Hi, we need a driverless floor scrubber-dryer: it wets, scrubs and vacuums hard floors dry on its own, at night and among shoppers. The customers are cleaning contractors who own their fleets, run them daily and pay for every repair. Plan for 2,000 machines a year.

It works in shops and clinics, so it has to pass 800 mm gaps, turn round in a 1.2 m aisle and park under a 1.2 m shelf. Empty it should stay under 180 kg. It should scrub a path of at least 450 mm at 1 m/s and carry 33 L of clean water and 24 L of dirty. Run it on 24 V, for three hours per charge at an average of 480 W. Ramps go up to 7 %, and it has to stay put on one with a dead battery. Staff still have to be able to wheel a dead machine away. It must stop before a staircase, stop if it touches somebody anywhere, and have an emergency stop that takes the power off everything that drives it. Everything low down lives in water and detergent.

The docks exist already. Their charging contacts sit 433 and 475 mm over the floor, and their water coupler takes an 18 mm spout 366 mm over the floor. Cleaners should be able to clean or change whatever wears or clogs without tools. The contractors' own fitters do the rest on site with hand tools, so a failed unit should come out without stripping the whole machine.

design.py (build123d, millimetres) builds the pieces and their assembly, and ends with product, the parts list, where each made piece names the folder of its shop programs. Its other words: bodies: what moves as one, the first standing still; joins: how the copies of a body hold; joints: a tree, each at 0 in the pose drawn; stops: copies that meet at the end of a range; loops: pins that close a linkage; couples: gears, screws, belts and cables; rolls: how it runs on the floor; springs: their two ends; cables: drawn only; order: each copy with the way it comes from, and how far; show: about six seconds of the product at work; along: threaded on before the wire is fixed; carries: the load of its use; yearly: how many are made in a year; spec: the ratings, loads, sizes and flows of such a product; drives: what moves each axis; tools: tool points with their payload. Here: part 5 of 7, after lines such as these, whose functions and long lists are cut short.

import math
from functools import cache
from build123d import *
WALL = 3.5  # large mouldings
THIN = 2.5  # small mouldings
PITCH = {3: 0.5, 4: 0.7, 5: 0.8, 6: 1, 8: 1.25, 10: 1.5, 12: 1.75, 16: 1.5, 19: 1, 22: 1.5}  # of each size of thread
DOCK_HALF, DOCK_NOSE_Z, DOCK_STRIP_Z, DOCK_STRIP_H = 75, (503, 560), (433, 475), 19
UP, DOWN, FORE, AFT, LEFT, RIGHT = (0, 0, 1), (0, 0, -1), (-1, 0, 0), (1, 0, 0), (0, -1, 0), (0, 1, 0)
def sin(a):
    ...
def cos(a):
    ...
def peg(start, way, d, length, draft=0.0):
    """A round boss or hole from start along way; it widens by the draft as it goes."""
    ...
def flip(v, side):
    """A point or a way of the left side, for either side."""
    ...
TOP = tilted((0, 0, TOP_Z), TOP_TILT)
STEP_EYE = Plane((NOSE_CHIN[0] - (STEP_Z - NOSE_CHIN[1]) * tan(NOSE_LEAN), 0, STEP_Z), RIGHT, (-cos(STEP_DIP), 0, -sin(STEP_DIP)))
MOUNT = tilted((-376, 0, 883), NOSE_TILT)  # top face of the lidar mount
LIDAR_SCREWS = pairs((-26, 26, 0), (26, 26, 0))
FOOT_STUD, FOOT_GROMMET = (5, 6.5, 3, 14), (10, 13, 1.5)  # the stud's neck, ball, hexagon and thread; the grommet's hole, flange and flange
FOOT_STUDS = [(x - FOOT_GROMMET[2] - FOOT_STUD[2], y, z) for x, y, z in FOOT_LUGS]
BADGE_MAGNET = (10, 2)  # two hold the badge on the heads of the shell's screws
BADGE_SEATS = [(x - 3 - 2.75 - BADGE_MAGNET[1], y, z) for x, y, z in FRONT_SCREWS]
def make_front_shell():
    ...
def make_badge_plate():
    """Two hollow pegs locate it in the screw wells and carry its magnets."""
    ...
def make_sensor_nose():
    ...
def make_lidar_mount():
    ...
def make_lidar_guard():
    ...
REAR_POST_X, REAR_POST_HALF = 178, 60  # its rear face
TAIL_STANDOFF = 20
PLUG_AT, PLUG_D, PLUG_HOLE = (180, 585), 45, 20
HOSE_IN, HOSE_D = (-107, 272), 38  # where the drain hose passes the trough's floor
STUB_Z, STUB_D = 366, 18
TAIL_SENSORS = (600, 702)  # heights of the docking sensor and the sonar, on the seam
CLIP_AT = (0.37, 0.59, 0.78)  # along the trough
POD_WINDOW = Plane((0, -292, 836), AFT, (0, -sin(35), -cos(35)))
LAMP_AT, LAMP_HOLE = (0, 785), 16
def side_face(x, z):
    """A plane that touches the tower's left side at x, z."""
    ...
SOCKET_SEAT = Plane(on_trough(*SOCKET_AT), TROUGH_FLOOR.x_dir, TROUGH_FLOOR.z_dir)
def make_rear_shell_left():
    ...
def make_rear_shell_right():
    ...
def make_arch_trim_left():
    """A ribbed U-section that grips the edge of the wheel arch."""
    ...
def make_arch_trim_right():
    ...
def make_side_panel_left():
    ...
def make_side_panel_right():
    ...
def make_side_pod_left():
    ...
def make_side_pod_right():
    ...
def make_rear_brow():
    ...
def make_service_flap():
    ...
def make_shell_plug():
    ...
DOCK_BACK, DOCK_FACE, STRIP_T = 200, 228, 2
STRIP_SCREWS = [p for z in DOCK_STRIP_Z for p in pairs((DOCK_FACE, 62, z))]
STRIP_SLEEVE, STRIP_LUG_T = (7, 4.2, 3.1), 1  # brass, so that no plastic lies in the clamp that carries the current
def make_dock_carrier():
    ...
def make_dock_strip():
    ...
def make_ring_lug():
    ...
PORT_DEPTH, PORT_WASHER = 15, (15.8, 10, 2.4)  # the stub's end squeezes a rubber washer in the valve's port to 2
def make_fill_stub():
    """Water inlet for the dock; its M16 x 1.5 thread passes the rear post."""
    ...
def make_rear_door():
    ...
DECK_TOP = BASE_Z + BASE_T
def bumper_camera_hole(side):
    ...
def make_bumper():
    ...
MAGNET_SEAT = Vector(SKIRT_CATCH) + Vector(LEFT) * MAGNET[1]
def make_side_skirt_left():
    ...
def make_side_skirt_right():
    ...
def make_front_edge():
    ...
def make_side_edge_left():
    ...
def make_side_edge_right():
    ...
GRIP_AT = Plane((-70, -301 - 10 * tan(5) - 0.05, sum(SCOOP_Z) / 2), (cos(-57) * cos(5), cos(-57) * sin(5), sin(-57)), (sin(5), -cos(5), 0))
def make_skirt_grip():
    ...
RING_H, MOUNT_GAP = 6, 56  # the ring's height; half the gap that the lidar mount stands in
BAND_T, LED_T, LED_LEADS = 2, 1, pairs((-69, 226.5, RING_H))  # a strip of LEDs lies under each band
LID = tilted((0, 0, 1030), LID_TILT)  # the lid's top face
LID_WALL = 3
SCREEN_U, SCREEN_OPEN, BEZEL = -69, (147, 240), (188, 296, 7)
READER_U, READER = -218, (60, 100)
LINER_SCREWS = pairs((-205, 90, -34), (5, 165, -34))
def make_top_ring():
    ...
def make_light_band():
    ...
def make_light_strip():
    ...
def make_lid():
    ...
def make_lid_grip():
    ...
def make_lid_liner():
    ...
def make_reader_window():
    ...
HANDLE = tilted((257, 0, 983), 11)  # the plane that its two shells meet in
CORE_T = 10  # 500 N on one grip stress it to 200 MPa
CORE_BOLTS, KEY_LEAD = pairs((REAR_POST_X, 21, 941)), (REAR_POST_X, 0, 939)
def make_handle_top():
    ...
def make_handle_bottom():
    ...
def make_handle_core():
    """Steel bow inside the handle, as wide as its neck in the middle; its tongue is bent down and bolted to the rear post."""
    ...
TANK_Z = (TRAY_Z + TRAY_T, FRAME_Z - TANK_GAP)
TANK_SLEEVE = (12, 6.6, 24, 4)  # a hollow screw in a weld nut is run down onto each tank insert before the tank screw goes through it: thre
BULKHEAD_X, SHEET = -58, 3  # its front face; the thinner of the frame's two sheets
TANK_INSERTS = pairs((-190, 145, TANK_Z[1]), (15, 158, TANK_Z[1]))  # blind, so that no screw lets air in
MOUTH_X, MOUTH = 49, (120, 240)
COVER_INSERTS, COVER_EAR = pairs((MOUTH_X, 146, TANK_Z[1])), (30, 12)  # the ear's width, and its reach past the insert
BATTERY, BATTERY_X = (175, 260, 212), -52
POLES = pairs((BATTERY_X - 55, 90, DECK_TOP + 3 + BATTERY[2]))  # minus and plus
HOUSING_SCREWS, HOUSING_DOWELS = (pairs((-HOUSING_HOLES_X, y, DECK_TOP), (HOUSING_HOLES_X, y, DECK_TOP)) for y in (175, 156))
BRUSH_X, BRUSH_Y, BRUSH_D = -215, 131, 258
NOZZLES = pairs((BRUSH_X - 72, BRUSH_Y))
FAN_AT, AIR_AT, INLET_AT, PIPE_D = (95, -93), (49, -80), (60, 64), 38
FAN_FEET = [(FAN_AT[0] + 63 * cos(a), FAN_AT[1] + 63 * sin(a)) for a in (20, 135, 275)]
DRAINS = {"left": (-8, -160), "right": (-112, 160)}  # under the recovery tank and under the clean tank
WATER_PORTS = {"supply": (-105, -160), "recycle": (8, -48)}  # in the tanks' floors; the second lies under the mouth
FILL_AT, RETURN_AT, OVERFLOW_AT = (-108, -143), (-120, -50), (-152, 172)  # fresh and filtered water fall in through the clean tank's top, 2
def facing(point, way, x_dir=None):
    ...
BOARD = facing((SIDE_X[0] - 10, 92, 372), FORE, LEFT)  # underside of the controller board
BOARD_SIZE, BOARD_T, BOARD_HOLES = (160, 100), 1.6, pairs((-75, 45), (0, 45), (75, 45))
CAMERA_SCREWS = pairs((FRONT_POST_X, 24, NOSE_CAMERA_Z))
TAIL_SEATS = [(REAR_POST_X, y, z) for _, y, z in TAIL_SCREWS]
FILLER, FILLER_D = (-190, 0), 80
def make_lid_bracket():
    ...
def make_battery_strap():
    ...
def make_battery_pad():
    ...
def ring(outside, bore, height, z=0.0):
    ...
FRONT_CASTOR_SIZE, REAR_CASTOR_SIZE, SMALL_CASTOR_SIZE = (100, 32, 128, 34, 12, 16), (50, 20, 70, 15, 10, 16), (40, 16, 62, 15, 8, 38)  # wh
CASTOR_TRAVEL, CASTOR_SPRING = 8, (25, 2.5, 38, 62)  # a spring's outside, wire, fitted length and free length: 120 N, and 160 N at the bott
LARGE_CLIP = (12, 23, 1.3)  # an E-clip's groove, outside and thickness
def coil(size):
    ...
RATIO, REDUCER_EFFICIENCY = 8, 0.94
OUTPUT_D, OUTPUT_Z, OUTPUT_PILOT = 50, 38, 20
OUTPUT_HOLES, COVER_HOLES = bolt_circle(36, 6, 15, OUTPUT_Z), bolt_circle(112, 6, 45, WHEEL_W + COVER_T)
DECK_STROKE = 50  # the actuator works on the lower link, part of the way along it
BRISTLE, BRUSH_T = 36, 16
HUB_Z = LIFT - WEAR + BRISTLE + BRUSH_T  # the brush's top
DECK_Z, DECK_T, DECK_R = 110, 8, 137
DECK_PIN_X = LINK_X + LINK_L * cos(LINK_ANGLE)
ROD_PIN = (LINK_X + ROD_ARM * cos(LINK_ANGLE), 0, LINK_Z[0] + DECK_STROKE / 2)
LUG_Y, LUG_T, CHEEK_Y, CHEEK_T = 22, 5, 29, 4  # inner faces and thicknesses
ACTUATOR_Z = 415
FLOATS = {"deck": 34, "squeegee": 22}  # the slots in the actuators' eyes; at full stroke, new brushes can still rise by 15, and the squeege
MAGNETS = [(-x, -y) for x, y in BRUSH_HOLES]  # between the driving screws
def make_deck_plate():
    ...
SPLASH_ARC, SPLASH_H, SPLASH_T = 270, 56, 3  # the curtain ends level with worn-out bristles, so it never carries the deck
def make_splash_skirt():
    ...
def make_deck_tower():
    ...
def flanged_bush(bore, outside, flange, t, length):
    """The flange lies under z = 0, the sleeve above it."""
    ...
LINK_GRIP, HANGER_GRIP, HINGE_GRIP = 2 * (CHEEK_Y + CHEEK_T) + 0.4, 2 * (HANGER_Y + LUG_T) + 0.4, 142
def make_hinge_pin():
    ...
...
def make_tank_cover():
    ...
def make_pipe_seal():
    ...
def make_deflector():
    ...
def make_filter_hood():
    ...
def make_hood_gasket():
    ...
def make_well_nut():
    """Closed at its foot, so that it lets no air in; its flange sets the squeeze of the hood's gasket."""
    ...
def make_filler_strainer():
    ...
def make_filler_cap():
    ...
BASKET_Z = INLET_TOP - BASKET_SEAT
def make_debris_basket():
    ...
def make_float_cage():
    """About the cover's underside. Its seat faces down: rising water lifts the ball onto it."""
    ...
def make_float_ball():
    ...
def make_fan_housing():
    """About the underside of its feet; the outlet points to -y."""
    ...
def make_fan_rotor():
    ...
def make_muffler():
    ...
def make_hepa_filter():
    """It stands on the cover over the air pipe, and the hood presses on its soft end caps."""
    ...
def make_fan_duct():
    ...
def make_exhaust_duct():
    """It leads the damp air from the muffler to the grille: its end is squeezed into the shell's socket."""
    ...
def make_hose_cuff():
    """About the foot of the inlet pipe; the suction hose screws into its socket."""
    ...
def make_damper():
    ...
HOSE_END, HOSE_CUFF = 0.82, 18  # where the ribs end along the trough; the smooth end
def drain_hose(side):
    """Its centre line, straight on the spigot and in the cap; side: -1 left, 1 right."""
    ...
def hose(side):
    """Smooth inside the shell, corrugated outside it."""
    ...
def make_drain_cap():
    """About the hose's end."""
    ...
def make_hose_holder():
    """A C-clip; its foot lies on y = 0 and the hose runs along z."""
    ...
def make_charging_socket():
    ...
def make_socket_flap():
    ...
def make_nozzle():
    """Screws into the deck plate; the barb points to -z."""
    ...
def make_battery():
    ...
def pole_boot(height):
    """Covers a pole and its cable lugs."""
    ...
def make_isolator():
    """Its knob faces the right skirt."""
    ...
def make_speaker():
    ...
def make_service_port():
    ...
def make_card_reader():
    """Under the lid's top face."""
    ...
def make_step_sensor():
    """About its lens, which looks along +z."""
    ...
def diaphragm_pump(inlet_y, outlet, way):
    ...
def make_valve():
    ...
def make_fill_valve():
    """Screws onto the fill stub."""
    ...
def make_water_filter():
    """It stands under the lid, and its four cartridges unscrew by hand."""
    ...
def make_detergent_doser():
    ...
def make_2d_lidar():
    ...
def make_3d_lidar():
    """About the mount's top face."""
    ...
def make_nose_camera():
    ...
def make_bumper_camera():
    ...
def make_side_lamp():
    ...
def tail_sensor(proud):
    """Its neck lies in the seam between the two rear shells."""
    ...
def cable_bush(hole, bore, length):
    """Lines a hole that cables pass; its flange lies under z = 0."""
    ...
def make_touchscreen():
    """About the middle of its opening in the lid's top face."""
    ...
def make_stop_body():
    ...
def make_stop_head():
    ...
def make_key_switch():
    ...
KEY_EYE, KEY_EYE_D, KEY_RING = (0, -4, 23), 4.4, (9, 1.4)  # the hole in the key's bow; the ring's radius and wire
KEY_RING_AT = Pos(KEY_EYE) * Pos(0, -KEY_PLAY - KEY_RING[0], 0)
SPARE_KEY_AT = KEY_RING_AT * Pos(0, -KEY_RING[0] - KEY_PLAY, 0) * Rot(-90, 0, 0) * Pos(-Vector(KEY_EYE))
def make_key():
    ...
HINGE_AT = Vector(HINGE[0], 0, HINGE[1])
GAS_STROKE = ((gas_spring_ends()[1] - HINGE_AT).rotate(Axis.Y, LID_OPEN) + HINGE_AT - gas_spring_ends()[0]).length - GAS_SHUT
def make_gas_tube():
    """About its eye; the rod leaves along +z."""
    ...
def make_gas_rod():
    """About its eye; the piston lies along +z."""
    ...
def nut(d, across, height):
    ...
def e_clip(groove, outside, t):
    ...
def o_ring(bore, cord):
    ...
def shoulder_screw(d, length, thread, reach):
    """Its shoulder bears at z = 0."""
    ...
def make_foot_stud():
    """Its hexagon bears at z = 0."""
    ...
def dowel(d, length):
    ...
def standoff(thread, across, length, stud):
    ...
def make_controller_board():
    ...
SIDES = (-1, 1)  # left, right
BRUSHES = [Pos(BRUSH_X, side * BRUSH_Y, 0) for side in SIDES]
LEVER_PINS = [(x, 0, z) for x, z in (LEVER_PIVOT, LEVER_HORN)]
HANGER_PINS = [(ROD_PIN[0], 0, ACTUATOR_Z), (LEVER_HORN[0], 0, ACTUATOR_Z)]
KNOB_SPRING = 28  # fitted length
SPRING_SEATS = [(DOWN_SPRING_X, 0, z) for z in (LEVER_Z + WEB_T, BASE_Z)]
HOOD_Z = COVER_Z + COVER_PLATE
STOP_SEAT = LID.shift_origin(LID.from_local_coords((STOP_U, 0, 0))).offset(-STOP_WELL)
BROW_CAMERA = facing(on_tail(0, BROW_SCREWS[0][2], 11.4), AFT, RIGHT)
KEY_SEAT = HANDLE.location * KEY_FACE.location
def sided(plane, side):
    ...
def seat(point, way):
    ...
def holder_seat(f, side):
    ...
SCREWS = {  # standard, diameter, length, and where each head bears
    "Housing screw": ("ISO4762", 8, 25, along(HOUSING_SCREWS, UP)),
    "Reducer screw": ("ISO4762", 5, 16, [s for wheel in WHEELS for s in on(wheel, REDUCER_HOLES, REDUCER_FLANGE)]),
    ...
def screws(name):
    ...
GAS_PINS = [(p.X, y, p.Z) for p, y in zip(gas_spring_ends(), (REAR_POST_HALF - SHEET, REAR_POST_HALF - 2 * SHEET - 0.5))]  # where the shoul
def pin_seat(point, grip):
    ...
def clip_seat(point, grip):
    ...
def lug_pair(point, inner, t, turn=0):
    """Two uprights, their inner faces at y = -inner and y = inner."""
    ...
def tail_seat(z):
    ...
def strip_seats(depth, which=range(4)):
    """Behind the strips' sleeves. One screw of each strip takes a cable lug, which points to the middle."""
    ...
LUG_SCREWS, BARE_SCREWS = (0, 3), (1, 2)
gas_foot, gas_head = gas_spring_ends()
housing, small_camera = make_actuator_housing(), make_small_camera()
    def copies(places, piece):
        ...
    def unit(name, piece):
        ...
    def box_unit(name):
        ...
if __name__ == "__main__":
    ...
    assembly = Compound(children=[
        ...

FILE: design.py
        Pos(ROD_PIN) * actuator_rod(ACTUATOR_Z - ROD_PIN[2], FLOATS["deck"]),  # Deck actuator rod-1
        Pos(HANGER_PINS[1]) * housing,  # Squeegee actuator housing-1
        Pos(LEVER_PINS[1]) * actuator_rod(ACTUATOR_Z - LEVER_HORN[1] - SQUEEGEE_LIFT, FLOATS["squeegee"]),  # Squeegee actuator rod-1
        Pos(BRUSH_X, 0, DECK_Z) * make_deck_plate(),  # Deck plate-1
        *copies(lug_pair((DECK_PIN_X, 0, DECK_Z + DECK_T), LUG_Y, LUG_T), make_deck_tower()),  # Deck tower
        *copies([Pos(BRUSH_X, side * BRUSH_Y, DECK_Z + DECK_T) * Rot(0, 0, side * 90 - SPLASH_ARC / 2) for side in SIDES], make_splash_skirt()),  # Splash skirt
        *copies([Pos(*p, DECK_Z + DECK_T) * Rot(180, 0, 0) for p in NOZZLES], make_nozzle()),  # Nozzle
        *copies([b * Pos(0, 0, DECK_Z + DECK_T) for b in BRUSHES], make_gearmotor_case()),  # Brush gearmotor case
        *copies([b * Pos(0, 0, DECK_Z + DECK_T) for b in BRUSHES], make_gearmotor_shaft()),  # Brush gearmotor shaft
        *copies([b * Pos(0, 0, HUB_Z) for b in BRUSHES], make_brush_hub()),  # Brush hub
        *copies([b * Pos(0, 0, HUB_Z - 9) for b in BRUSHES], ring(30, 8.4, 4)),  # Hub washer
        *copies([b * Pos(*p, HUB_Z) for b in BRUSHES for p in MAGNETS], make_hub_magnet()),  # Hub magnet
        *copies([b * Pos(0, 0, HUB_Z) for b in BRUSHES], make_brush_disc()),  # Brush disc
        *copies([b * Pos(0, 0, HUB_Z - BRUSH_T) for b in BRUSHES], make_brush_bristles()),  # Brush bristles
        Pos() * make_lever_web(),  # Lever web-1
        *copies(lug_pair((0, 0, 0), CHEEK_Y, CHEEK_T), make_lever_cheek()),  # Lever cheek
        Pos(SWING_X, 0, BOSS_Z[0]) * make_swing_boss(),  # Swing boss-1
        *copies([seat(p, way) for p, way in zip(SPRING_SEATS, (UP, DOWN))], make_spring_seat()),  # Spring seat
        Pos(SPRING_SEATS[0]) * Pos(0, 0, SEAT_T) * coil(DOWN_SPRING),  # Down spring-1
        *copies([seat((SWING_X, 0, z), way) for z, way in zip(BOSS_Z, (UP, DOWN))], flanged_bush(*SWING_BUSH)),  # Swing bush
        Pos() * make_swing_arm(),  # Swing arm-1
        Pos(SWING_X, 0, ARM_Z + ARM_T) * make_swing_pin(),  # Swing pin-1
        seat((ROD_ENDS_X[0] - ROD_END_BALL[1] / 2, 0, ROLL_Z), AFT) * make_roll_shaft(),  # Roll shaft-1
        *copies([Pos(x, 0, ROLL_Z) for x in ROD_ENDS_X], make_rod_end_body()),  # Rod end body
        *copies([Pos(x, 0, ROLL_Z) for x in ROD_ENDS_X], make_rod_end_ball()),  # Rod end ball
        *copies([Pos(x, 0, z) for z in (ARM_Z - THIN_NUT[2], ARM_Z + ARM_T) for x in ROD_ENDS_X], nut(*THIN_NUT)),  # Pitch nut
        Pos(SWING_X, 0, ARM_Z + ARM_T + SWING_SHOULDER) * ring(*SWING_WASHER),  # Swing washer-1
        Pos(SWING_X, 0, ARM_Z + ARM_T + SWING_GROOVE + 0.02) * e_clip(*LARGE_CLIP),  # Swing clip-1
        Pos(SWING_X + STOP_ARM, 0, ARM_Z) * peg((0, 0, 0), UP, STOP_D, 18),  # Swing stop-1
        Pos() * make_squeegee_beam(),  # Squeegee beam-1
        Pos() * make_blade_carrier(),  # Blade carrier-1
        Pos() * make_rear_blade(),  # Rear blade-1
        Pos() * make_front_blade(),  # Front blade-1
        *copies([seat(Vector(p) + Vector(way) * (depth - BLADE_PIN[1]) / 2, way) for p, way, _, depth in blade_pin_holes(0)], dowel(*BLADE_PIN)),  # Blade pin
        *copies([Plane(on_arc(side * SEAL_ANGLE, 0), (cos(SEAL_ANGLE), side * sin(SEAL_ANGLE), 0), (side * sin(SEAL_ANGLE), -cos(SEAL_ANGLE), 0)) for side in SIDES], make_end_seal()),  # End seal
        Pos() * make_end_cap_left(),  # End cap left-1
        Pos() * make_end_cap_right(),  # End cap right-1
        *copies(map(Pos, CARRIER_KNOBS), ring(7, 6, 10, -10)),  # Carrier insert
        *copies([Pos(on_arc(side * KNOB_ANGLE, ARM_Z)) for side in SIDES], ring(12, 9, KNOB_SPRING)),  # Knob spring
        *copies([Pos(on_arc(side * KNOB_ANGLE, ARM_Z + KNOB_SPRING)) for side in SIDES], hand_knob(32, 26, 6, 58, 20)),  # Blade knob
        *copies([Pos(on_arc(side * FOOT_ANGLE, ARM_Z + ARM_T)) for side in SIDES], hand_knob(34, 24, 6, 16, 3)),  # Beam knob
        *copies([Pos(on_arc(side * CAP_KNOB_ANGLE, BEAM_Z[1] + 1.2)) for side in SIDES], hand_knob(18, 18, 6, 14, 16)),  # Cap knob
        Pos(on_arc(0, ELBOW_Z)) * make_suction_elbow(),  # Suction elbow-1
        Pos(on_arc(0, ELBOW_Z + 1)) * hose_clip(37),  # Elbow clip-1
        Pos(on_arc(LEVEL_ANGLE, BEAM_Z[1])) * make_spirit_level(),  # Spirit level-1
        Pos(BAR_X, 0, BAR_Z + BAR / 2) * make_mop_bar(),  # Mop bar-1
        *copies([Pos(x, y, BAR_Z + BAR) for x, y, _ in BAR_SCREWS], ring(12, 6.4, ARM_Z - BAR_Z - BAR)),  # Bar spacer
        *copies(map(Pos, BAR_SCREWS), nut(6, 10, 7)),  # Bar nut
        Pos(BAR_X, 0, BAR_Z) * make_mop(),  # Mop-1
        *copies(map(Pos, MOP_SCREWS), hand_knob(18, 18, 5, 35, 16)),  # Mop knob
        Pos(BATTERY_X, 0, DECK_TOP) * make_battery_pad(),  # Battery pad-1
        Pos(BATTERY_X, 0, DECK_TOP + 3) * make_battery(),  # Battery-1
        Pos() * make_battery_strap(),  # Battery strap-1
        Pos(POLES[0]) * pole_boot(16),  # Pole boot-1
        Pos(POLES[1]) * pole_boot(24),  # Pole fuse-1
        box_unit("Computer"),  # Computer-1
        box_unit("Wheel driver"),  # Wheel driver-1
        box_unit("Brush driver"),  # Brush driver-1
        box_unit("Fan driver"),  # Fan driver-1
        box_unit("Converter"),  # Converter-1
        box_unit("Charge guard"),  # Charge guard-1
        box_unit("Contactor"),  # Contactor-1
        box_unit("Fuse block"),  # Fuse block-1
        unit("Isolator", make_isolator()),  # Isolator-1
        unit("Speaker", make_speaker()),  # Speaker-1
        unit("Service port", make_service_port()),  # Service port-1
        unit("Supply pump", diaphragm_pump(11, (-48, 10, 17), FORE)),  # Supply pump-1
        unit("Recycling pump", diaphragm_pump(-11, (-28, 11, 50), UP)),  # Recycling pump-1
        unit("Feed valve", make_valve()),  # Feed valve-1
        unit("Drain valve", make_valve()),  # Drain valve-1
        unit("Water filter", make_water_filter()),  # Water filter-1
        box_unit("Inertial unit"),  # Inertial unit-1
        unit("2D lidar", make_2d_lidar()),  # 2D lidar-1
        unit("Detergent doser", make_detergent_doser()),  # Detergent doser-1
        box_unit("Antenna"),  # Antenna-1
        BOARD.location * make_controller_board(),  # Controller board-1
        *copies([BOARD.location * Pos(x, y, -10) for x, y in BOARD_HOLES], standoff(3, 5.5, 10, 5)),  # Board standoff
        *copies([Pos(*p, DECK_TOP) for p in FAN_FEET], make_damper()),  # Fan damper
        Pos(*FAN_AT, FAN_Z) * make_fan_housing(),  # Fan housing-1
        Pos(*FAN_AT, FAN_Z) * make_fan_rotor(),  # Fan rotor-1
        seat(EXHAUST_AT, LEFT) * make_muffler(),  # Muffler-1
        Pos() * make_exhaust_duct(),  # Exhaust duct-1
        Pos() * make_fan_duct(),  # Fan duct-1
        Pos() * make_clean_tank(),  # Clean tank-1
        Pos() * make_recovery_tank(),  # Recovery tank-1
        Pos(*AIR_AT, PIPE_FOOT) * make_air_pipe(),  # Air pipe-1
        Pos(*INLET_AT, PIPE_FOOT) * make_inlet_pipe(),  # Inlet pipe-1
        Pos(*INLET_AT, PIPE_FOOT) * make_hose_cuff(),  # Hose cuff-1
        Pos(*OVERFLOW_AT, OVERFLOW_Z[0]) * make_overflow_pipe(),  # Overflow pipe-1
        *copies([Pos(*p, TANK_Z[0]) for p in DRAINS.values()], make_drain_spigot()),  # Drain spigot
        *copies([Pos(*WATER_PORTS["supply"], TANK_Z[0]), *(seat((*p, TANK_Z[1]), DOWN) for p in (FILL_AT, RETURN_AT))], make_tank_fitting()),  # Tank fitting
        Pos(*WATER_PORTS["recycle"], TANK_Z[0]) * make_pickup_fitting(),  # Pickup fitting-1
        Pos(*WATER_PORTS["recycle"], TANK_Z[0] + TANK_WALL) * make_pickup_strainer(),  # Pickup strainer-1
        *copies(map(Pos, TANK_INSERTS), make_tank_insert()),  # Tank insert
        *copies(map(Pos, COVER_INSERTS), make_cover_insert()),  # Cover insert
        *copies(map(Pos, LEVEL_SEATS), make_level_sensor()),  # Level sensor
        Pos(*FLOAT_AT, COVER_Z) * make_float_cage(),  # Float cage-1
        Pos(*FLOAT_AT, COVER_Z + FLOAT_REST) * make_float_ball(),  # Float ball-1
        Pos(*INLET_AT, BASKET_Z) * make_debris_basket(),  # Debris basket-1
        Pos(*FILLER, TANK_Z[1]) * make_filler_strainer(),  # Filler strainer-1
        Pos(*FILLER, TANK_Z[1]) * make_filler_cap(),  # Filler cap-1
        Pos(MOUTH_X, 0, TANK_Z[1]) * make_tank_gasket(),  # Tank gasket-1
        Pos(MOUTH_X, 0, COVER_Z) * make_tank_cover(),  # Tank cover-1
        Pos(*AIR_AT, COVER_Z - PIPE_SEAL[2]) * make_pipe_seal(),  # Pipe seal-1
        Pos(*INLET_AT, COVER_Z - DEFLECTOR[2]) * make_deflector(),  # Deflector-1
        Pos(*AIR_AT, HOOD_Z) * make_hepa_filter(),  # HEPA filter-1
        Pos(*HOOD_AT, HOOD_Z) * make_hood_gasket(),  # Hood gasket-1
        Pos(*HOOD_AT, HOOD_Z + HOOD_RISE) * make_filter_hood(),  # Filter hood-1
        *copies([Pos(*p, HOOD_Z) for p in HOOD_KNOBS], make_well_nut()),  # Well nut
        *copies([Pos(*p, HOOD_Z + HOOD_RISE + 3) for p in HOOD_KNOBS], hand_knob(18, 18, 5, 15, 8)),  # Hood knob
        *copies([Pos(x, y, HOOD_Z) for x, y, _ in COVER_INSERTS], hand_knob(30, 20, 6, 18, 5)),  # Cover knob
        Pos() * hose(-1),  # Waste hose-1
        Pos() * hose(1),  # Clean hose-1
        *copies([Pos(*p, TANK_Z[0] - 25) for p in DRAINS.values()], hose_clip(HOSE_D - 3)),  # Hose clip

        *copies([seat(drain_hose(side) @ 1, drain_hose(side) % 1) * Pos(0, 0, HOSE_CUFF) for side in SIDES], make_drain_cap()),  # Drain cap
        *copies([holder_seat(f, side) for side in SIDES for f in CLIP_AT], make_hose_holder()),  # Hose holder
        SOCKET_SEAT.location * make_charging_socket(),  # Charging socket-1
        SOCKET_SEAT.offset(-WALL - 5).location * nut(22, 27, 5),  # Socket nut-1
        SOCKET_SEAT.offset(23).location * make_socket_flap(),  # Socket flap-1
        Pos() * make_dock_carrier(),  # Dock carrier-1
        *copies([facing((DOCK_FACE, 0, z), AFT, RIGHT) for z in DOCK_STRIP_Z], make_dock_strip()),  # Dock strip
        *copies([seat(p, FORE) for p in STRIP_SCREWS], ring(*STRIP_SLEEVE)),  # Strip sleeve
        *copies(strip_seats(0, LUG_SCREWS), make_ring_lug()),  # Ring lug
        *copies(strip_seats(0, BARE_SCREWS), ring(9, 4.3, 0.8)),  # Strip washer
        *copies(strip_seats(STRIP_LUG_T, LUG_SCREWS) + strip_seats(0.8, BARE_SCREWS), nut(4, 7, 5)),  # Strip nut
        seat((REAR_POST_X, 0, STUB_Z), AFT) * make_fill_stub(),  # Fill stub-1
        facing((REAR_POST_X - SHEET, 0, STUB_Z), FORE, UP).location * make_fill_valve(),  # Fill valve-1
        seat((REAR_POST_X - SHEET - PORT_DEPTH, 0, STUB_Z), AFT) * ring(*PORT_WASHER),  # Port washer-1
        Pos() * make_rear_door(),  # Rear door-1
        Pos() * make_bumper(),  # Bumper-1
        Pos() * make_front_edge(),  # Front sensing edge-1
        *copies([bumper_camera_hole(side) for side in SIDES], make_bumper_camera()),  # Bumper camera
        Pos() * make_side_skirt_left(),  # Side skirt left-1
        Pos() * make_side_skirt_right(),  # Side skirt right-1
        Pos() * make_side_edge_left(),  # Left sensing edge-1
        Pos() * make_side_edge_right(),  # Right sensing edge-1
        *copies([sided(GRIP_AT, side) for side in SIDES], make_skirt_grip()),  # Skirt grip
        *copies([seat(flip(MAGNET_SEAT, side), (0, side, 0)) for side in SIDES], make_hub_magnet()),  # Skirt magnet
        Pos() * make_front_shell(),  # Front shell-1
        *copies([seat(p, AFT) for p in FOOT_STUDS], make_foot_stud()),  # Foot stud
        Pos() * make_badge_plate(),  # Badge plate-1
        *copies([seat(p, AFT) for p in BADGE_SEATS], peg((0, 0, 0), UP, *BADGE_MAGNET)),  # Badge magnet
        Pos() * make_sensor_nose(),  # Sensor nose-1
        Pos() * make_nose_camera(),  # Nose camera-1
        STEP_EYE.location * make_step_sensor(),  # Step sensor-1
        MOUNT.location * make_lidar_mount(),  # Lidar mount-1
        MOUNT.location * make_3d_lidar(),  # 3D lidar-1
        MOUNT.location * make_lidar_guard(),  # Lidar guard-1
        Pos() * make_rear_shell_left(),  # Rear shell left-1
        Pos() * make_rear_shell_right(),  # Rear shell right-1
        Pos() * make_arch_trim_left(),  # Arch trim left-1
        Pos() * make_arch_trim_right(),  # Arch trim right-1
        *copies([seat(p, AFT) for p in TAIL_SEATS], standoff(5, 8, TAIL_STANDOFF, 10)),  # Tail standoff
        *copies([sided(side_face(*PLUG_AT), side) for side in SIDES], make_shell_plug()),  # Shell plug
        tail_seat(TAIL_SENSORS[0]) * tail_sensor(0),  # Docking sensor-1
        tail_seat(TAIL_SENSORS[1]) * tail_sensor(9),  # Rear sonar-1
        Pos() * make_side_panel_left(),  # Side panel left-1
        Pos() * make_side_panel_right(),  # Side panel right-1
        Pos() * make_side_pod_left(),  # Side pod left-1
        Pos() * make_side_pod_right(),  # Side pod right-1
        *copies([sided(POD_WINDOW, side) for side in SIDES] + [BROW_CAMERA], small_camera),  # Surround camera
        *copies([sided(side_face(*LAMP_AT), side) for side in SIDES], make_side_lamp()),  # Side lamp
        Pos() * make_rear_brow(),  # Rear brow-1
        Pos() * make_service_flap(),  # Service flap-1
        TOP.location * make_top_ring(),  # Top ring-1
        *copies([TOP.offset(RING_H + LED_T / 2).location * Rot(turn, 0, 0) for turn in (180, 0)], make_light_strip()),  # Light strip
        *copies([TOP.offset(RING_H + LED_T + BAND_T / 2).location * Rot(turn, 0, 0) for turn in (180, 0)], make_light_band()),  # Light band
        HANDLE.location * make_handle_core(),  # Handle core-1
        *copies([seat(Vector(p) - Vector(SHEET, 0, 0), FORE) for p in CORE_BOLTS], nut(8, 13, 6.8)),  # Core nut
        seat(Vector(KEY_LEAD) - Vector(SHEET, 0, 0), AFT) * cable_bush(9, 5, SHEET + CORE_T),  # Grommet-1
        HANDLE.location * make_handle_top(),  # Handle top-1
        HANDLE.location * make_handle_bottom(),  # Handle bottom-1
        KEY_SEAT * make_key_switch(),  # Key switch-1
        KEY_SEAT * Pos(0, 0, -6.6) * nut(19, 22, 3),  # Key switch nut-1
        *copies([KEY_SEAT, KEY_SEAT * SPARE_KEY_AT], make_key()),  # Key
        KEY_SEAT * KEY_RING_AT * o_ring(2 * KEY_RING[0] - KEY_RING[1], KEY_RING[1]),  # Key ring-1
        LID.location * make_lid(),  # Lid-1
        LID.location * make_lid_grip(),  # Lid grip-1
        LID.location * Pos(0, 0, LINER_SCREWS[0][2]) * make_lid_liner(),  # Lid liner-1
        LID.location * make_lid_bracket(),  # Lid bracket-1
        LID.location * Pos(READER_U, 0, -1) * make_reader_window(),  # Reader window-1
        LID.location * Pos(READER_U, 0, 0) * make_card_reader(),  # Card reader-1
        LID.location * Pos(SCREEN_U, 0, 0) * make_touchscreen(),  # Touchscreen-1
        STOP_SEAT.location * make_stop_body(),  # Stop button body-1
        STOP_SEAT.location * ring(43, 29, 1),  # Stop button collar-1
        STOP_SEAT.location * make_stop_head(),  # Stop button head-1
        STOP_SEAT.offset(-LID_WALL - 5).location * nut(22, 27, 5),  # Stop button nut-1
        pin_seat(HINGE_AT, HINGE_GRIP) * make_hinge_pin(),  # Hinge pin-1
        clip_seat(HINGE_AT, HINGE_GRIP) * e_clip(7, 14, 0.9),  # Hinge clip-1
        facing(gas_foot, gas_head - gas_foot, Vector(RIGHT).cross(gas_head - gas_foot)).location * make_gas_tube(),  # Gas spring tube-1
        facing(gas_head, gas_foot - gas_head, Vector(RIGHT).cross(gas_foot - gas_head)).location * make_gas_rod(),  # Gas spring rod-1
        *copies([seat(p, LEFT) for p in GAS_PINS], shoulder_screw(8, 12, 6, 11)),  # Shoulder screw
        *screws("Housing screw"),  # Housing screw
        *screws("Reducer screw"),  # Reducer screw
        *screws("Brake screw"),  # Brake screw
        *screws("Output screw"),  # Output screw
        *screws("Wheel screw"),  # Wheel screw
        *screws("Motor screw"),  # Motor screw
        *screws("Hub screw"),  # Hub screw
        *screws("Brush screw"),  # Brush screw
        *screws("Bar screw"),  # Bar screw
        *screws("Tray screw"),  # Tray screw
        *screws("Front post screw"),  # Front post screw
        *screws("Rear post screw"),  # Rear post screw
        *screws("Strap screw"),  # Strap screw
        *screws("Top screw"),  # Top screw
        *screws("Tank screw"),  # Tank screw
        *screws("Base unit screw"),  # Base unit screw
        *screws("Wall unit screw"),  # Wall unit screw
        *screws("Top unit screw"),  # Top unit screw
        *screws("Board screw"),  # Board screw
        *screws("Fan screw"),  # Fan screw
        *screws("Bumper screw"),  # Bumper screw
        *screws("Port screw"),  # Port screw
        *screws("Door screw"),  # Door screw
        *screws("Nose screw"),  # Nose screw
        *screws("Panel screw"),  # Panel screw
        *screws("Camera screw"),  # Camera screw
        *screws("Mount screw"),  # Mount screw
        *screws("Lidar screw"),  # Lidar screw
        *screws("Front screw"),  # Front screw
        *screws("Shell screw"),  # Shell screw
        *screws("Brow screw"),  # Brow screw
        *screws("Tail screw"),  # Tail screw
        *screws("Dock screw"),  # Dock screw
        *screws("Strip screw"),  # Strip screw
        *screws("Pod screw"),  # Pod screw
        *screws("Holder screw"),  # Holder screw
        *screws("Ring screw"),  # Ring screw
        *screws("Core bolt"),  # Core bolt
        *screws("Handle screw"),  # Handle screw
        *screws("Screen screw"),  # Screen screw
        *screws("Bracket screw"),  # Bracket screw
        *screws("Liner screw"),  # Liner screw
    ])


# ---------------------------------------------------------------- the product
ORANGE, BLACK, DARK, YELLOW = "#f39a08 paint", "#2b2c2e plastic", "#38393b plastic", "#f2d21b plastic"
STEEL, STAINLESS, POWDER = "mild steel S235", "stainless steel 304", "#26272a paint"


def made(material, finish, *names, **more):
    return {n: {"folder": n.lower().replace(" ", "_"), "material": material, "finish": finish, **more} for n in names}


def bought(what, material, finish, grams, **more):
    return {"bought": what, "material": material, "finish": finish, "grams": grams, **more}


def male(d, start, end):
    return {"male": True, "d": d, "pitch": PITCH[d], "from": list(start), "to": list(end)}


def female(d, start, end):
    return {**male(d, start, end), "male": False}


def upright_thread(kind, d, low, high):
    return {"threads": [kind(d, (0, 0, low), (0, 0, high))]}


def castor(name, size, grams):
    what = f"stem castor {size[0]} x {size[1]} polyurethane, M{size[4]}"
    return {f"{name} stem": bought(what, "steel", "zinc steel", grams[0], **upright_thread(male, size[4], 0, size[5])), f"{name} fork": bought(what, "steel", "blackened steel", grams[1]), f"{name} wheel": bought(what, "polyurethane", "#4a4a4c plastic", grams[2])}


def actuator(name, stroke):
    what = f"electric linear actuator 24 V, 750 N, 10 mm/s, stroke {stroke}, self-locking screw, end switches, slotted rod eye"
    return {f"{name} housing": bought(what, "aluminium", "aluminium", 650), f"{name} rod": bought(what, "hard-chromed steel", "chrome", 200)}


def spring_name(size, coils):
    return f"compression spring {size[0]} x {size[1]}, free length {size[3]}, {coils} active coils, ground ends"


def knob(what, finish, grams, d, length):
    return bought(what, "PA6 on steel", finish, grams, **upright_thread(male, d, -length, 0))


WHEEL_MOTOR = "frameless brushless torque motor 70 x 18, bore 40, 24 V 170 W, 1.25 N m, 3.2 N m peak, 1300 rpm"
REDUCER = f"sealed planetary reducer 70 mm, {RATIO}:1, 30 N m, flange output on its own bearings for 2.5 kN radial"
BRAKE = "enclosed spring-applied brake 2 N m, released by 24 V 15 W, 10 mm keyed bore, IP65, with a latching hand release and its switch"
FLOAT_VALVE = "float shut-off, 40 mm ball in a push-in cage"
GEARMOTOR = "planetary gear motor 24 V 150 W, 11:1, 270 rpm, sealed keyed shaft"
FAN = "brushless suction motor with bypass fan, 24 V 150 W, 18 kPa"
STOP = "emergency stop button 22 mm, 38 mm head, twist release, 2 NC"
KEY_SWITCH = "key switch 19 mm with two keys on a ring, 24 V 4 A, two poles, positions off, on and a sprung reset"
SOCKET = "charging socket 2-pole, 30 V 40 A, 22 mm hole, with two contacts that its plug opens"
GAS_SPRING = f"stop-and-stay gas spring 15 x 6, stroke {GAS_STROKE:.0f}, 60 N with 60 N of friction, 8 mm eyes"
ROD_END_NAME = "rod end M10, male, right-hand, bore 10, 14 kN, PTFE-lined"
BRUSH = "disc brush 258 mm, nylon bristles, steel ring for a magnetic hub"
EDGE = "air-pressure sensing edge with two opening contacts, 24 V 1 A"
WET_SCREWS = [f"{name} screw" for name in ("Housing", "Reducer", "Brake", "Output", "Wheel", "Hub", "Brush", "Bar", "Strip")]

PIECES = {
    **made(STEEL, POWDER, "Base plate", "Side plate left", "Side plate right", "Electronics panel", "Skirt catch", "Skirt hinge post", "Shell lug", "Foot lug", "Door lug", "Link bracket", "Lever bracket", "Battery stop", "Front castor post", "Rear castor post",
           "Tank tray", "Bulkhead", "Actuator hanger", "Front post", "Rear post", "Top frame", "Top rail left", "Top rail right", "Battery strap"),
    **made("structural steel S355", POWDER, "Swing arm", "Handle core", "Skirt hinge lug"),
    **made(STEEL, "zinc steel", "Lid bracket"),
    **made(STAINLESS, "stainless steel", "Deck plate", "Deck tower", "Deck link", "Lever web", "Lever cheek", "Swing boss", "Swing pin", "Roll shaft", "Castor plunger", "Link pin", "Hanger pin", "Hinge pin", "Skirt pin"),
    **made("steel C45", "steel", "Rotor shaft"),
    **made("aluminium 6061-T6", "aluminium", "Motor housing", "Wheel hub", "Brush hub"),
    **made("aluminium 5052-H32", "#8e8f8c paint", "Wheel cover"),
    **made("aluminium 6063-T6", "#222325 paint", "Mop bar"),
    **made("steel C45", "#2b2c2e paint", "Lidar guard"),
    **made("aluminium A380", "#6f7073 paint", "Squeegee beam"),
    **made("copper", "nickel", "Dock strip"),
    **made("TPU", "#8e8f8c plastic", "Tyre"),
    **made("rubber NR", "#3aa5d6 rubber", "Rear blade", "Front blade"),
    **made("rubber EPDM", "#353638 rubber", "Splash skirt", "Battery pad", "Service flap", "Shell plug", "Socket flap"),
    **made("foam", "black foam", "Tank gasket", "Hood gasket", "Pipe seal", "End seal"),
    **made("HDPE", "#d9dcd8 plastic", "Clean tank", "Air pipe", "Inlet pipe", "Overflow pipe", "Drain spigot"),
    **made("HDPE", "#55585c plastic", "Recovery tank"),
    **made("acetal (POM)", BLACK, "Fill stub", "Hose holder", "Spring seat"),
    **made("PP", DARK, "Debris basket", "Filler strainer"),
    **made("PA6-GF30", BLACK, "Blade carrier", "End cap left", "End cap right", "Handle top", "Handle bottom"),
    **made("acrylic", "clear", "Tank cover", "Deflector"),
    **made("acrylic", "#4c4a4c plastic", "Light band"),  # smoked: dark until the strip under it is lit
    **made("acrylic", "#6d7076 plastic", "Reader window"),
    **made("TPE", YELLOW, "Skirt grip"),
    **made("ABS", ORANGE, "Front shell", "Side panel left", "Side panel right"),
    **made("ABS", DARK, "Rear shell left", "Rear shell right", "Rear door", "Bumper", "Side skirt left", "Side skirt right", "Badge plate", "Lid liner", "Filter hood"),
    **made("PC-ABS", DARK, "Sensor nose", "Lidar mount", "Side pod left", "Side pod right", "Rear brow", "Top ring", "Lid", "Lid grip"),
    **made("PC-ABS V0", DARK, "Dock carrier"),
    **made("FR4", "green", "Controller board"),
    "Wheel stator": bought(WHEEL_MOTOR, "electrical steel and copper", "copper", 270),
    "Wheel rotor": bought(WHEEL_MOTOR, "steel and magnets", "steel", 110),
    "Encoder board": bought("magnetic ring encoder 4096 counts with Hall outputs, 5 V", "FR4", "green", 6),
    "Encoder ring": bought("magnetic ring encoder 4096 counts with Hall outputs, 5 V", "ferrite", "dark grey", 12),
    "Rotor bearing inner ring": {"bought": "BEARING 6001"}, "Rotor bearing outer ring": {"bought": "BEARING 6001"}, "Reducer seal": {"bought": "ORING 67x1.5"}, "Cable gland": {"bought": "GLAND M16"}, "Housing dowel": {"bought": "ISO2338 6x20"},
    "Rotor circlip": bought("shaft circlip DIN 471 12 x 1, groove 11.5 x 1.1", "spring steel", "blackened steel", 0.5, flexible=True),
    "Rotor key": bought("parallel key DIN6885 A 3 x 3 x 10, steel C45", "steel C45", "bright steel", 0.66),
    "Reducer case": bought(REDUCER, "steel and aluminium", "#303236 paint", 520), "Reducer input": bought(REDUCER, "steel", "steel", 80),
    "Reducer output": bought(REDUCER, "steel", "steel", 260, threads=[female(6, p, (*p[:2], OUTPUT_Z - 13)) for p in OUTPUT_HOLES]),
    "Brake body": bought(BRAKE, "steel and copper", "zinc steel", 720), "Brake disc": bought(BRAKE, "steel and friction lining", "steel", 50), "Brake lever": bought(BRAKE, "steel", "zinc steel", 130),
    "Plunger bush": bought("wrapped PTFE-lined bush 14 x 16 x 15", "bronze", "bronze", 6), "Plunger clip": {"bought": "DIN6799 12", "finish": "stainless steel"},
    "Castor spring": bought(spring_name(CASTOR_SPRING, 6), "stainless spring steel", "stainless steel", 22), "Down spring": bought(spring_name(DOWN_SPRING, 4), "stainless spring steel", "stainless steel", 50),
    "Blade pin": {"bought": "ISO2338 3x30", "finish": "stainless steel"},
    "Skirt clip": {"bought": "DIN6799 8", "finish": "stainless steel"}, "Skirt rest": {"bought": "ISO2338 10x40"},
    **castor("Front castor", FRONT_CASTOR_SIZE, (90, 200, 380)), **castor("Rear castor", REAR_CASTOR_SIZE, (40, 70, 55)), **castor("Squeegee castor", SMALL_CASTOR_SIZE, (35, 50, 28)),
    **actuator("Deck actuator", DECK_STROKE), **actuator("Squeegee actuator", SQUEEGEE_STROKE),
    "Link bush": bought("flanged plain bush 10 x 12 x 6", "bronze", "bronze", 3),
    "Rod end body": bought(ROD_END_NAME, "stainless steel", "stainless steel", 37, **upright_thread(male, ROD_END[0], ROD_END[3] - ROD_END[4], ROD_END[3])), "Rod end ball": bought(ROD_END_NAME, "stainless steel", "chrome", 17),
    "Pitch nut": {"bought": "ISO4035 M10", "finish": "stainless steel"},
    "Swing bush": bought("flanged plain bush 20 x 23 x 11.5", "bronze", "bronze", 11),
    "Pin clip": {"bought": "DIN6799 8"}, "Swing clip": {"bought": "DIN6799 12"}, "Swing washer": {"bought": "ISO7089 M16"}, "Hinge clip": {"bought": "DIN6799 7"}, "Swing stop": {"bought": "ISO2338 10x18"},
    "Castor nut": {"bought": "ISO4032 M8"}, "Core nut": {"bought": "ISO4032 M8"}, "Small weld nut": {"bought": "ISO4032 M5"}, "Weld nut": {"bought": "ISO4032 M6"}, "Bar nut": {"bought": "ISO7040 M6"}, "Carrier insert": {"bought": "INSERT M6x10"},
    "Strip nut": {"bought": "ISO10511 M4", "finish": "stainless steel"}, "Strip washer": {"bought": "ISO7089 M4", "finish": "stainless steel"},
    "Strip sleeve": bought("nickel-plated brass spacer 7 x 4.2 x 3.1", "brass", "nickel", 0.7), "Ring lug": bought("tinned ring terminal M4 for 6 mm2", "copper", "tin", 3),
    "Hub washer": bought("shaft end washer 8.4 x 30 x 4", "stainless steel", "stainless steel", 20),
    **{name: bought(f"pot magnet 16 x 4.5 with M4 stud, {pull} N", "neodymium magnet in steel", "nickel", 7, **upright_thread(male, 4, 0, 6)) for name, pull in (("Hub magnet", 18), ("Skirt magnet", 35))},
    "Bar spacer": bought("spacer sleeve 12 x 6.4 x 22", "stainless steel", "stainless steel", 14),
    "Knob spring": bought("compression spring 12 x 1.5, free length 40", "stainless spring steel", "stainless steel", 4),
    "Nozzle": bought("hose barb M10 for 10 mm hose", "brass", "brass", 14, **upright_thread(male, 10, 0, DECK_T + 4)),
    "Brush gearmotor case": bought(GEARMOTOR, "steel and aluminium", "#9a9da2 paint", 5200),
    "Brush gearmotor shaft": bought(GEARMOTOR, "steel", "steel", 230, **upright_thread(female, 8, SHAFT_END, SHAFT_END + 20)),
    "Brush disc": bought(BRUSH, "PP and steel", "#b9bcc0 plastic", 620), "Brush bristles": bought(BRUSH, "nylon bristle", "#1e1e1e plastic", 330),
    "Blade knob": knob("knurled knob 32, M6 x 58", YELLOW, 25, 6, 58), "Beam knob": knob("three-lobe knob 34, M6 x 16", BLACK, 16, 6, 16),
    "Cap knob": knob("knurled knob 18, M6 x 14", YELLOW, 7, 6, 14),
    "Mop knob": knob("knurled knob 18, M5 x 35", YELLOW, 9, 5, 35), "Cover knob": knob("star knob 30, M6 x 18", YELLOW, 14, 6, 18), "Hood knob": knob("knurled knob 18, M5 x 15", YELLOW, 6, 5, 15),
    "Spirit level": bought("circular spirit level 20 x 6", "acrylic", "#b5d334 plastic", 2),
    "Suction elbow": bought("rubber hose elbow 90 degrees, 30 mm bore", "rubber EPDM", "black rubber", 30),
    "Elbow clip": bought("worm-drive hose clip 32-40 with wing", "stainless steel", "stainless steel", 15),
    "Hose clip": bought("worm-drive hose clip 25-40", "stainless steel", "stainless steel", 14),
    "Mop": bought("microfibre mop strip 560 mm on a PP back", "PP and microfibre", "#1c1c1e fabric", 180, threads=[female(5, (0, y, 0), (0, y, -12)) for _, y, _ in MOP_SCREWS]),
    "Battery": bought("lithium iron phosphate battery 24 V 60 Ah with protection board, thermistor, shunt and CAN", "steel case", "#2e3440 paint", 15000),
    "Computer": bought("fanless navigation computer 12 V 40 W", "aluminium", "#303236 paint", 1400),
    "Wheel driver": bought("two-channel brushless servo driver 24 V 2 x 25 A, CAN, with a two-channel safe stop that leaves only a creep backward", "aluminium", "aluminium", 380),
    "Brush driver": bought("two-channel motor driver 24 V 2 x 18 A, CAN", "aluminium", "aluminium", 380),
    "Fan driver": bought("brushless fan driver 24 V 18 A, CAN", "aluminium", "aluminium", 380),
    "Converter": bought("DC-DC converter 24 V to 12 V 150 W, with a fused 24 V 8 A outlet", "aluminium", "aluminium", 420),
    "Contactor": bought("safety contactor 24 V 120 A, two-channel input with reset, 10 A auxiliary contact", "PA6", BLACK, 300),
    "Fuse block": bought("covered fuse block with live, switched and minus bars, fuses of 50, 40, 40, 20 and 15 A", "PA6 and copper", BLACK, 260),
    "Pole fuse": bought("100 A terminal fuse in a rubber boot", "rubber EPDM", "#b3261e rubber", 60), "Pole boot": bought("rubber terminal boot", "rubber EPDM", "black rubber", 8),
    "Isolator": bought("battery isolator 24 V 150 A with a removable knob", "PA6", "#b3261e plastic", 120),
    "Speaker": bought("splash-proof voice and warning speaker 12 V 5 W with amplifier", "ABS", BLACK, 70),
    "Service port": bought("panel socket for Ethernet and USB", "ABS", BLACK, 20), "Card reader": bought("RFID card reader 5 V 1 W, USB", "ABS", BLACK, 20),
    "Step sensor": bought("multi-zone time-of-flight step sensor 24 V 1 W, 2 m, with two contacts that open where the floor is missing", "aluminium and glass", "#121316 plastic", 6),
    "Foot stud": bought("ball stud 6.5 with a thread-forming shank 4.8 x 14", "stainless steel", "stainless steel", 5, threads=[{"male": True, "d": 4.8, "pitch": -1.6, "from": [0, 0, -FOOT_STUD[3]], "to": [0, 0, 0]}]),
    "Foot grommet": bought("rubber grommet for a ball stud, 5 x 10, 8 mm panel", "rubber EPDM", "black rubber", 1), "Badge magnet": {"bought": "MAGNET 10x2"},
    "Drop sensor": bought("time-of-flight drop sensor 12 V, CAN, with a push-in rubber collar", "TPE and PC", BLACK, 6),
    "Light strip": bought("addressable RGB LED strip on a curved board, 24 V 5 W", "FR4", "#2b2c2e plastic", 10),
    "Charge guard": bought("ideal-diode charge input 30 V 40 A, two inputs, with 40 A fuse, CAN", "aluminium", "aluminium", 180),
    "Level sensor": bought("push-in capacitive level probe 370 mm with a rubber collar, 12 V, CAN", "TPE and PP", BLACK, 50),
    "Supply pump": bought("diaphragm pump 24 V 20 W, 2 L/min", "PP and steel", BLACK, 550), "Recycling pump": bought("diaphragm pump 24 V 20 W, 3 L/min", "PP and steel", BLACK, 550),
    "Feed valve": bought("solenoid valve 24 V 6 W, normally shut, 10 mm barbs", "brass", "brass", 200), "Drain valve": bought("solenoid drain valve 24 V 6 W, normally shut, 10 mm barbs", "brass", "brass", 200),
    "Fill valve": bought("solenoid valve 24 V 6 W with a non-return valve, M16 x 1.5 inlet", "brass", "brass", 180, **upright_thread(female, 16, 0, PORT_DEPTH)),
    "Port washer": bought("flat sealing washer 10 x 15.8 x 2.4", "rubber EPDM", "black rubber", 0.4),
    "Water filter": bought("four-stage cartridge water filter", "PP", "#4a4e56 plastic", 950),
    "Inertial unit": bought("inertial unit 12 V 1 W, CAN", "aluminium", "#b03028 paint", 45),
    "2D lidar": bought("2D lidar 12 V 3 W, Ethernet", "PC", BLACK, 170),
    "3D lidar": bought("360 degree 3D lidar 12 V 7 W, Ethernet", "aluminium and PC", "#1d1f24 plastic", 265, threads=[female(3, (x, y, -THIN), (x, y, -THIN - 8)) for x, y, _ in LIDAR_SCREWS]),
    "Nose camera": bought("depth and colour camera 5 V 2 W, USB", "aluminium and glass", "#121316 plastic", 70, threads=[female(4, p, (p[0] - 8, *p[1:])) for p in CAMERA_SCREWS]),
    "Bumper camera": bought("depth camera 5 V 2 W, USB", "aluminium and glass", "#55575b plastic", 45),
    "Surround camera": bought("wide-angle camera 5 V 1 W, USB", "aluminium and glass", "#121316 plastic", 8),
    "Side lamp": bought("LED lamp 24 V 1 W, 16 mm snap-in", "PC", "white plastic", 8),
    "Docking sensor": bought("infrared docking sensor 12 V", "PC", DARK, 8), "Rear sonar": bought("ultrasonic sensor 12 V", "PC", DARK, 12),
    "Detergent doser": bought("detergent canister with dosing pump 24 V 5 W", "HDPE", "white plastic", 250),
    "Antenna": bought("Wi-Fi and mobile antenna", "ABS", BLACK, 50),
    "Touchscreen": bought("10.1 inch touchscreen 12 V 6 W", "glass and aluminium", "#161a22 plastic", 750),
    "Board standoff": bought("hexagon standoff M3 x 10, male-female", "brass", "brass", 2, threads=[male(3, (0, 0, -5), (0, 0, 0)), female(3, (0, 0, 3), (0, 0, 10))]),
    "Tail standoff": bought("hexagon standoff M5 x 20, male-female", "stainless steel", "stainless steel", 8, threads=[male(5, (0, 0, -10), (0, 0, 0)), female(5, (0, 0, 6), (0, 0, TAIL_STANDOFF))]),
    "Fan damper": bought("rubber buffer 15 x 20, M5 male-female", "rubber on steel", "black rubber", 8, threads=[male(5, (0, 0, -7), (0, 0, 0)), female(5, (0, 0, 11), (0, 0, 20))]),
    "Fan housing": bought(FAN, "aluminium and steel", "#8b8e92 paint", 1300), "Fan rotor": bought(FAN, "aluminium and steel", "aluminium", 300),
    "Muffler": bought("foam-lined push-on muffler, 34 mm", "TPE", BLACK, 40),
    "HEPA filter": bought("HEPA cartridge 66 x 56 with soft end caps, 32 mm spigot", "TPE and pleated media", "white plastic", 45),
    "Fan duct": bought("flexible suction hose 38 mm with stretch cuffs", "rubber EPDM", "black rubber", 60), "Exhaust duct": bought("flexible air hose 54 mm with a stretch cuff and a 64 mm plug-in cuff", "rubber EPDM", "black rubber", 60),
    "Hose cuff": bought("screw-on cuff for 34 mm suction hose, 38 mm stretch socket", "rubber EPDM", "black rubber", 20),
    "Well nut": bought("closed-end rubber well nut M5", "rubber CR", "black rubber", 2, **upright_thread(female, 5, -12, HOOD_RISE)),
    "Filler cap": bought("push-in rubber cap for a 75 mm filler", "rubber EPDM", "#2f6fb5 rubber", 35),
    "Pickup fitting": bought("spin-weld tank fitting for 10 mm hose with an inner spigot", "HDPE", "white plastic", 6),
    "Pickup strainer": bought("push-on suction strainer 30 x 230, 0.3 mm mesh, with a lifting stem", "TPE", "white plastic", 45),
    "Cover insert": bought("spin-weld blind insert 16 x 14 with a 5 mm collar and a brass M6 thread", "HDPE", "white plastic", 8, **upright_thread(female, 6, -11, COVER_COLLAR)),
    "Tank sleeve": bought("hollow adjusting screw M12 x 24, bore 6.6", "steel", "zinc steel", 20, **upright_thread(male, TANK_SLEEVE[0], 0, TANK_SLEEVE[2])), "Large weld nut": {"bought": "ISO4032 M12"},
    **{f"Arch trim {side}": bought(f"ribbed edge trim for 3.5 mm panels, cut for the {side}", "rubber EPDM", "#2b2c2e rubber", 10, flexible=True) for side in ("left", "right")},
    "Tank fitting": bought("spin-weld tank fitting for 10 mm hose", "HDPE", "white plastic", 4),
    "Tank insert": bought("spin-weld blind insert 16 x 14 with a brass M6 thread", "HDPE", "white plastic", 6, **upright_thread(female, 6, -11, 0)),
    "Float cage": bought(FLOAT_VALVE, "TPE", "white plastic", 18), "Float ball": bought(FLOAT_VALVE, "hollow PP", "white plastic", 6),
    "Waste hose": bought("corrugated drain hose 38 mm, waste", "rubber EPDM", "#1b1b1d rubber", 160, flexible=True), "Clean hose": bought("corrugated drain hose 38 mm, clean", "rubber EPDM", "#1b1b1d rubber", 150, flexible=True),
    **{name: bought(what, "rubber EPDM", "black rubber", grams) for name, what, grams in (
        ("Grommet", "rubber cable bush 5 x 9", 1), ("Top bush", "short rubber cable bush 31 x 34", 2), ("Base bush", "rubber cable bush 16 x 18", 1), ("Large base bush", "rubber cable bush 23 x 26", 2),
        ("Post bush", "rubber cable bush 19 x 22", 1), ("Nose bush", "rubber cable bush 15 x 18", 1), ("Edge trim", "rubber edge trim for 5 mm sheet, 260 long", 4),
        ("Left window trim", "rubber edge trim for 5 mm sheet, 570 long", 9), ("Right window trim", "rubber edge trim for 5 mm sheet, 830 long", 13))},
    "Drain cap": bought("drain hose cuff with cap, 38 mm", "rubber EPDM", "#1b1b1d rubber", 35),
    "Charging socket": bought(SOCKET, "PA6", BLACK, 70, **upright_thread(male, 22, -16, 0)), "Socket nut": bought(SOCKET, "PA6", BLACK, 3, **upright_thread(female, 22, 0, 5)),
    "Front sensing edge": bought(EDGE + ", front", "rubber EPDM", "#38393b rubber", 130), "Left sensing edge": bought(EDGE + ", left", "rubber EPDM", "#38393b rubber", 55), "Right sensing edge": bought(EDGE + ", right", "rubber EPDM", "#38393b rubber", 55),
    "Key switch": bought(KEY_SWITCH, "zinc", "chrome", 35, **upright_thread(male, 19, -12, 0)), "Key switch nut": bought(KEY_SWITCH, "zinc", "chrome", 3, **upright_thread(female, 19, 0, 3)), "Key": bought(KEY_SWITCH, "brass", BLACK, 8), "Key ring": bought(KEY_SWITCH, "steel", "chrome", 0.7),
    "Stop button body": bought(STOP, "PA6", BLACK, 42, **upright_thread(male, 22, -14, 0)), "Stop button head": bought(STOP, "PA6", "#cc2229 plastic", 14), "Stop button collar": bought(STOP, "PA6", YELLOW, 1), "Stop button nut": bought(STOP, "PA6", BLACK, 4, **upright_thread(female, 22, 0, 5)),
    "Gas spring tube": bought(GAS_SPRING, "steel", "black paint", 70), "Gas spring rod": bought(GAS_SPRING, "steel", "chrome", 35),
    "Shoulder screw": bought("shoulder screw 8 x 12, M6", "steel", "blackened steel", 13, **upright_thread(male, 6, -11, 0)),
    **{name: {"bought": f"{kind} {'' if kind == 'TAPPING' else 'M'}{d}x{length}", **({"finish": "stainless steel"} if name in WET_SCREWS else {"finish": "blackened steel"} if kind != "ISO4762" else {})} for name, (kind, d, length, _) in SCREWS.items()},
}
PIECES["Fill stub"]["threads"] = [male(16, (0, 0, -16), (0, 0, -4))]


def c(name, *numbers):
    """The names of copies: the first, or those with the numbers."""
    return [f"{name}-{k}" for k in numbers or (1,)]


def first(*names):
    return [f"{name}-1" for name in names]


def two(*names):
    return [f"{name}-{k}" for name in names for k in (1, 2)]


def nth(k, *names):
    return [f"{name}-{k}" for name in names]


def upto(name, count):
    return c(name, *range(1, count + 1))


def half(name, k):
    """The left (1) or right (2) half of a set of screws."""
    n = len(SCREWS[name][3]) // 2
    return c(name, *range(n * (k - 1) + 1, n * k + 1))


def every(name):
    return upto(name, len(SCREWS[name][3]))


def magnets(k):
    return c("Hub magnet", *range(3 * k - 2, 3 * k + 1))


NUTS_ON = {"Bulkhead": c("Small weld nut", 1, 2, 5, 6), "Top frame": c("Small weld nut", 3, 4) + upto("Large weld nut", 4), "Top rail left": c("Small weld nut", 7, 9), "Top rail right": c("Small weld nut", 8, 10),
           "Rear post": c("Small weld nut", *range(11, 17)) + two("Core nut") + c("Weld nut", 3), "Tank tray": two("Weld nut"), "Lid bracket": c("Weld nut", 4)}
SIDE_NAMES = {1: "left", 2: "right"}
DOWELS_OF = {k: [n for n, (_, y, _) in enumerate(HOUSING_DOWELS, 1) if y * SIDES[k - 1] > 0] for k in (1, 2)}
CASTOR_NAMES = [("Front castor", 1), ("Rear castor", 1), ("Rear castor", 2), ("Squeegee castor", 1), ("Squeegee castor", 2)]
CASTOR_BODIES = [f"{name.lower()} {k}" for name, k in CASTOR_NAMES]

BODIES = {
    "frame": ["Base plate-1"],
    **{f"{side} wheel": nth(k, "Reducer output", "Wheel hub", "Wheel cover", "Tyre") + half("Output screw", k) + half("Wheel screw", k) for k, side in SIDE_NAMES.items()},
    **{f"{side} rotor": nth(k, "Rotor shaft", "Wheel rotor", "Encoder ring", "Rotor bearing inner ring", "Rotor circlip", "Reducer input", "Brake disc") + c("Rotor key", 2 * k - 1, 2 * k) for k, side in SIDE_NAMES.items()},
    **{f"{side} brake lever": c("Brake lever", k) for k, side in SIDE_NAMES.items()},
    **{f"rear castor {k} plunger": nth(k, "Castor plunger", "Plunger clip", "Rear castor stem") for k in (1, 2)},
    **{f"{side} skirt": first(f"Side skirt {side}", f"{side.title()} sensing edge") + nth(k, "Skirt grip", "Skirt magnet") for k, side in SIDE_NAMES.items()},
    **{f"{body} {part}": c(f"{name} {part}", k) for body, (name, k) in zip(CASTOR_BODIES, CASTOR_NAMES) for part in ("fork", "wheel")},
    "lower link": c("Deck link", 1) + c("Link bush", 1, 2, 5, 6, 13, 14),
    "upper link": c("Deck link", 2) + c("Link bush", 3, 4, 7, 8),
    "deck": first("Deck plate") + two("Deck tower", "Splash skirt", "Nozzle", "Brush gearmotor case") + every("Motor screw") + c("Link pin", 3, 4) + c("Pin clip", 3, 4),
    **{f"{side} brush": nth(k, "Brush gearmotor shaft", "Brush hub", "Hub washer", "Hub screw", "Brush disc", "Brush bristles") + magnets(k) + half("Brush screw", k) for k, side in SIDE_NAMES.items()},
    "deck actuator": first("Deck actuator housing"), "deck rod": first("Deck actuator rod"), "deck pin": nth(7, "Link pin", "Pin clip"),
    "squeegee actuator": first("Squeegee actuator housing"), "squeegee rod": first("Squeegee actuator rod"), "squeegee pin": nth(6, "Link pin", "Pin clip"),
    "lever": first("Lever web", "Swing boss", "Spring seat") + two("Lever cheek", "Swing bush") + c("Link bush", 9, 10, 11, 12),
    "swing pin": first("Swing pin", "Swing washer", "Swing clip", "Roll shaft") + two("Rod end ball"),
    "squeegee": two("Rod end body") + upto("Pitch nut", 4) + first("Swing arm", "Swing stop", "Squeegee beam", "Blade carrier", "Rear blade", "Front blade", "End cap left", "End cap right", "Suction elbow", "Elbow clip", "Spirit level", "Mop bar", "Mop")
    + two("Squeegee castor stem", "Knob spring", "Blade knob", "Beam knob", "Cap knob", "Bar spacer", "Bar screw", "Bar nut", "Mop knob", "End seal") + upto("Carrier insert", 4) + upto("Castor nut", 4) + upto("Blade pin", len(BLADE_PINS)),
    "fan": first("Fan rotor"), "float": first("Float ball"),
    "lid": first("Lid", "Lid grip", "Lid liner", "Lid bracket", "Reader window", "Card reader", "Touchscreen", "Stop button body", "Stop button collar", "Stop button nut") + c("Shoulder screw", 2) + NUTS_ON["Lid bracket"] + every("Screen screw") + every("Bracket screw") + every("Liner screw"),
    "stop button": first("Stop button head"),
    "gas tube": first("Gas spring tube"), "gas rod": first("Gas spring rod"),
}


def joined(how, base, names):
    return [[name, base, how] for name in names]


JOINS = [
    *joined("weld", "Base plate-1", first("Side plate left", "Side plate right", "Front castor post") + two("Skirt catch", "Skirt hinge lug", "Shell lug", "Foot lug", "Door lug", "Link bracket", "Lever bracket", "Battery stop", "Rear castor post")),
    *joined("weld", "Electronics panel-1", first("Side plate left", "Side plate right")),
    *joined("weld", "Tank tray-1", first("Bulkhead") + upto("Actuator hanger", 4)),
    *[join for host, nuts in NUTS_ON.items() for join in joined("weld", f"{host}-1", nuts)], *joined("weld", "Top frame-1", first("Top rail left", "Top rail right")),
    *joined("weld", "Deck plate-1", two("Deck tower")), *joined("glue", "Deck plate-1", two("Splash skirt")),
    *joined("weld", "Lever web-1", first("Swing boss") + two("Lever cheek")), ["Swing stop-1", "Swing arm-1", "weld"], ["Roll shaft-1", "Swing pin-1", "weld"], *joined("press", "Roll shaft-1", two("Rod end ball")),
    *[join for k in (1, 2) for join in joined("magnet", f"Brush disc-{k}", magnets(k))],
    *[[*nth(k, a, b), how] for k in (1, 2) for a, b, how in (
        ("Wheel stator", "Motor housing", "glue"), ("Encoder board", "Motor housing", "glue"), ("Rotor bearing outer ring", "Motor housing", "press"), ("Rotor bearing inner ring", "Rotor shaft", "press"),
        ("Wheel rotor", "Rotor shaft", "glue"), ("Encoder ring", "Rotor shaft", "glue"), ("Tyre", "Wheel hub", "overmould"), ("Skirt hinge post", "Skirt hinge lug", "weld"), ("Skirt rest", "Skirt catch", "weld"))],
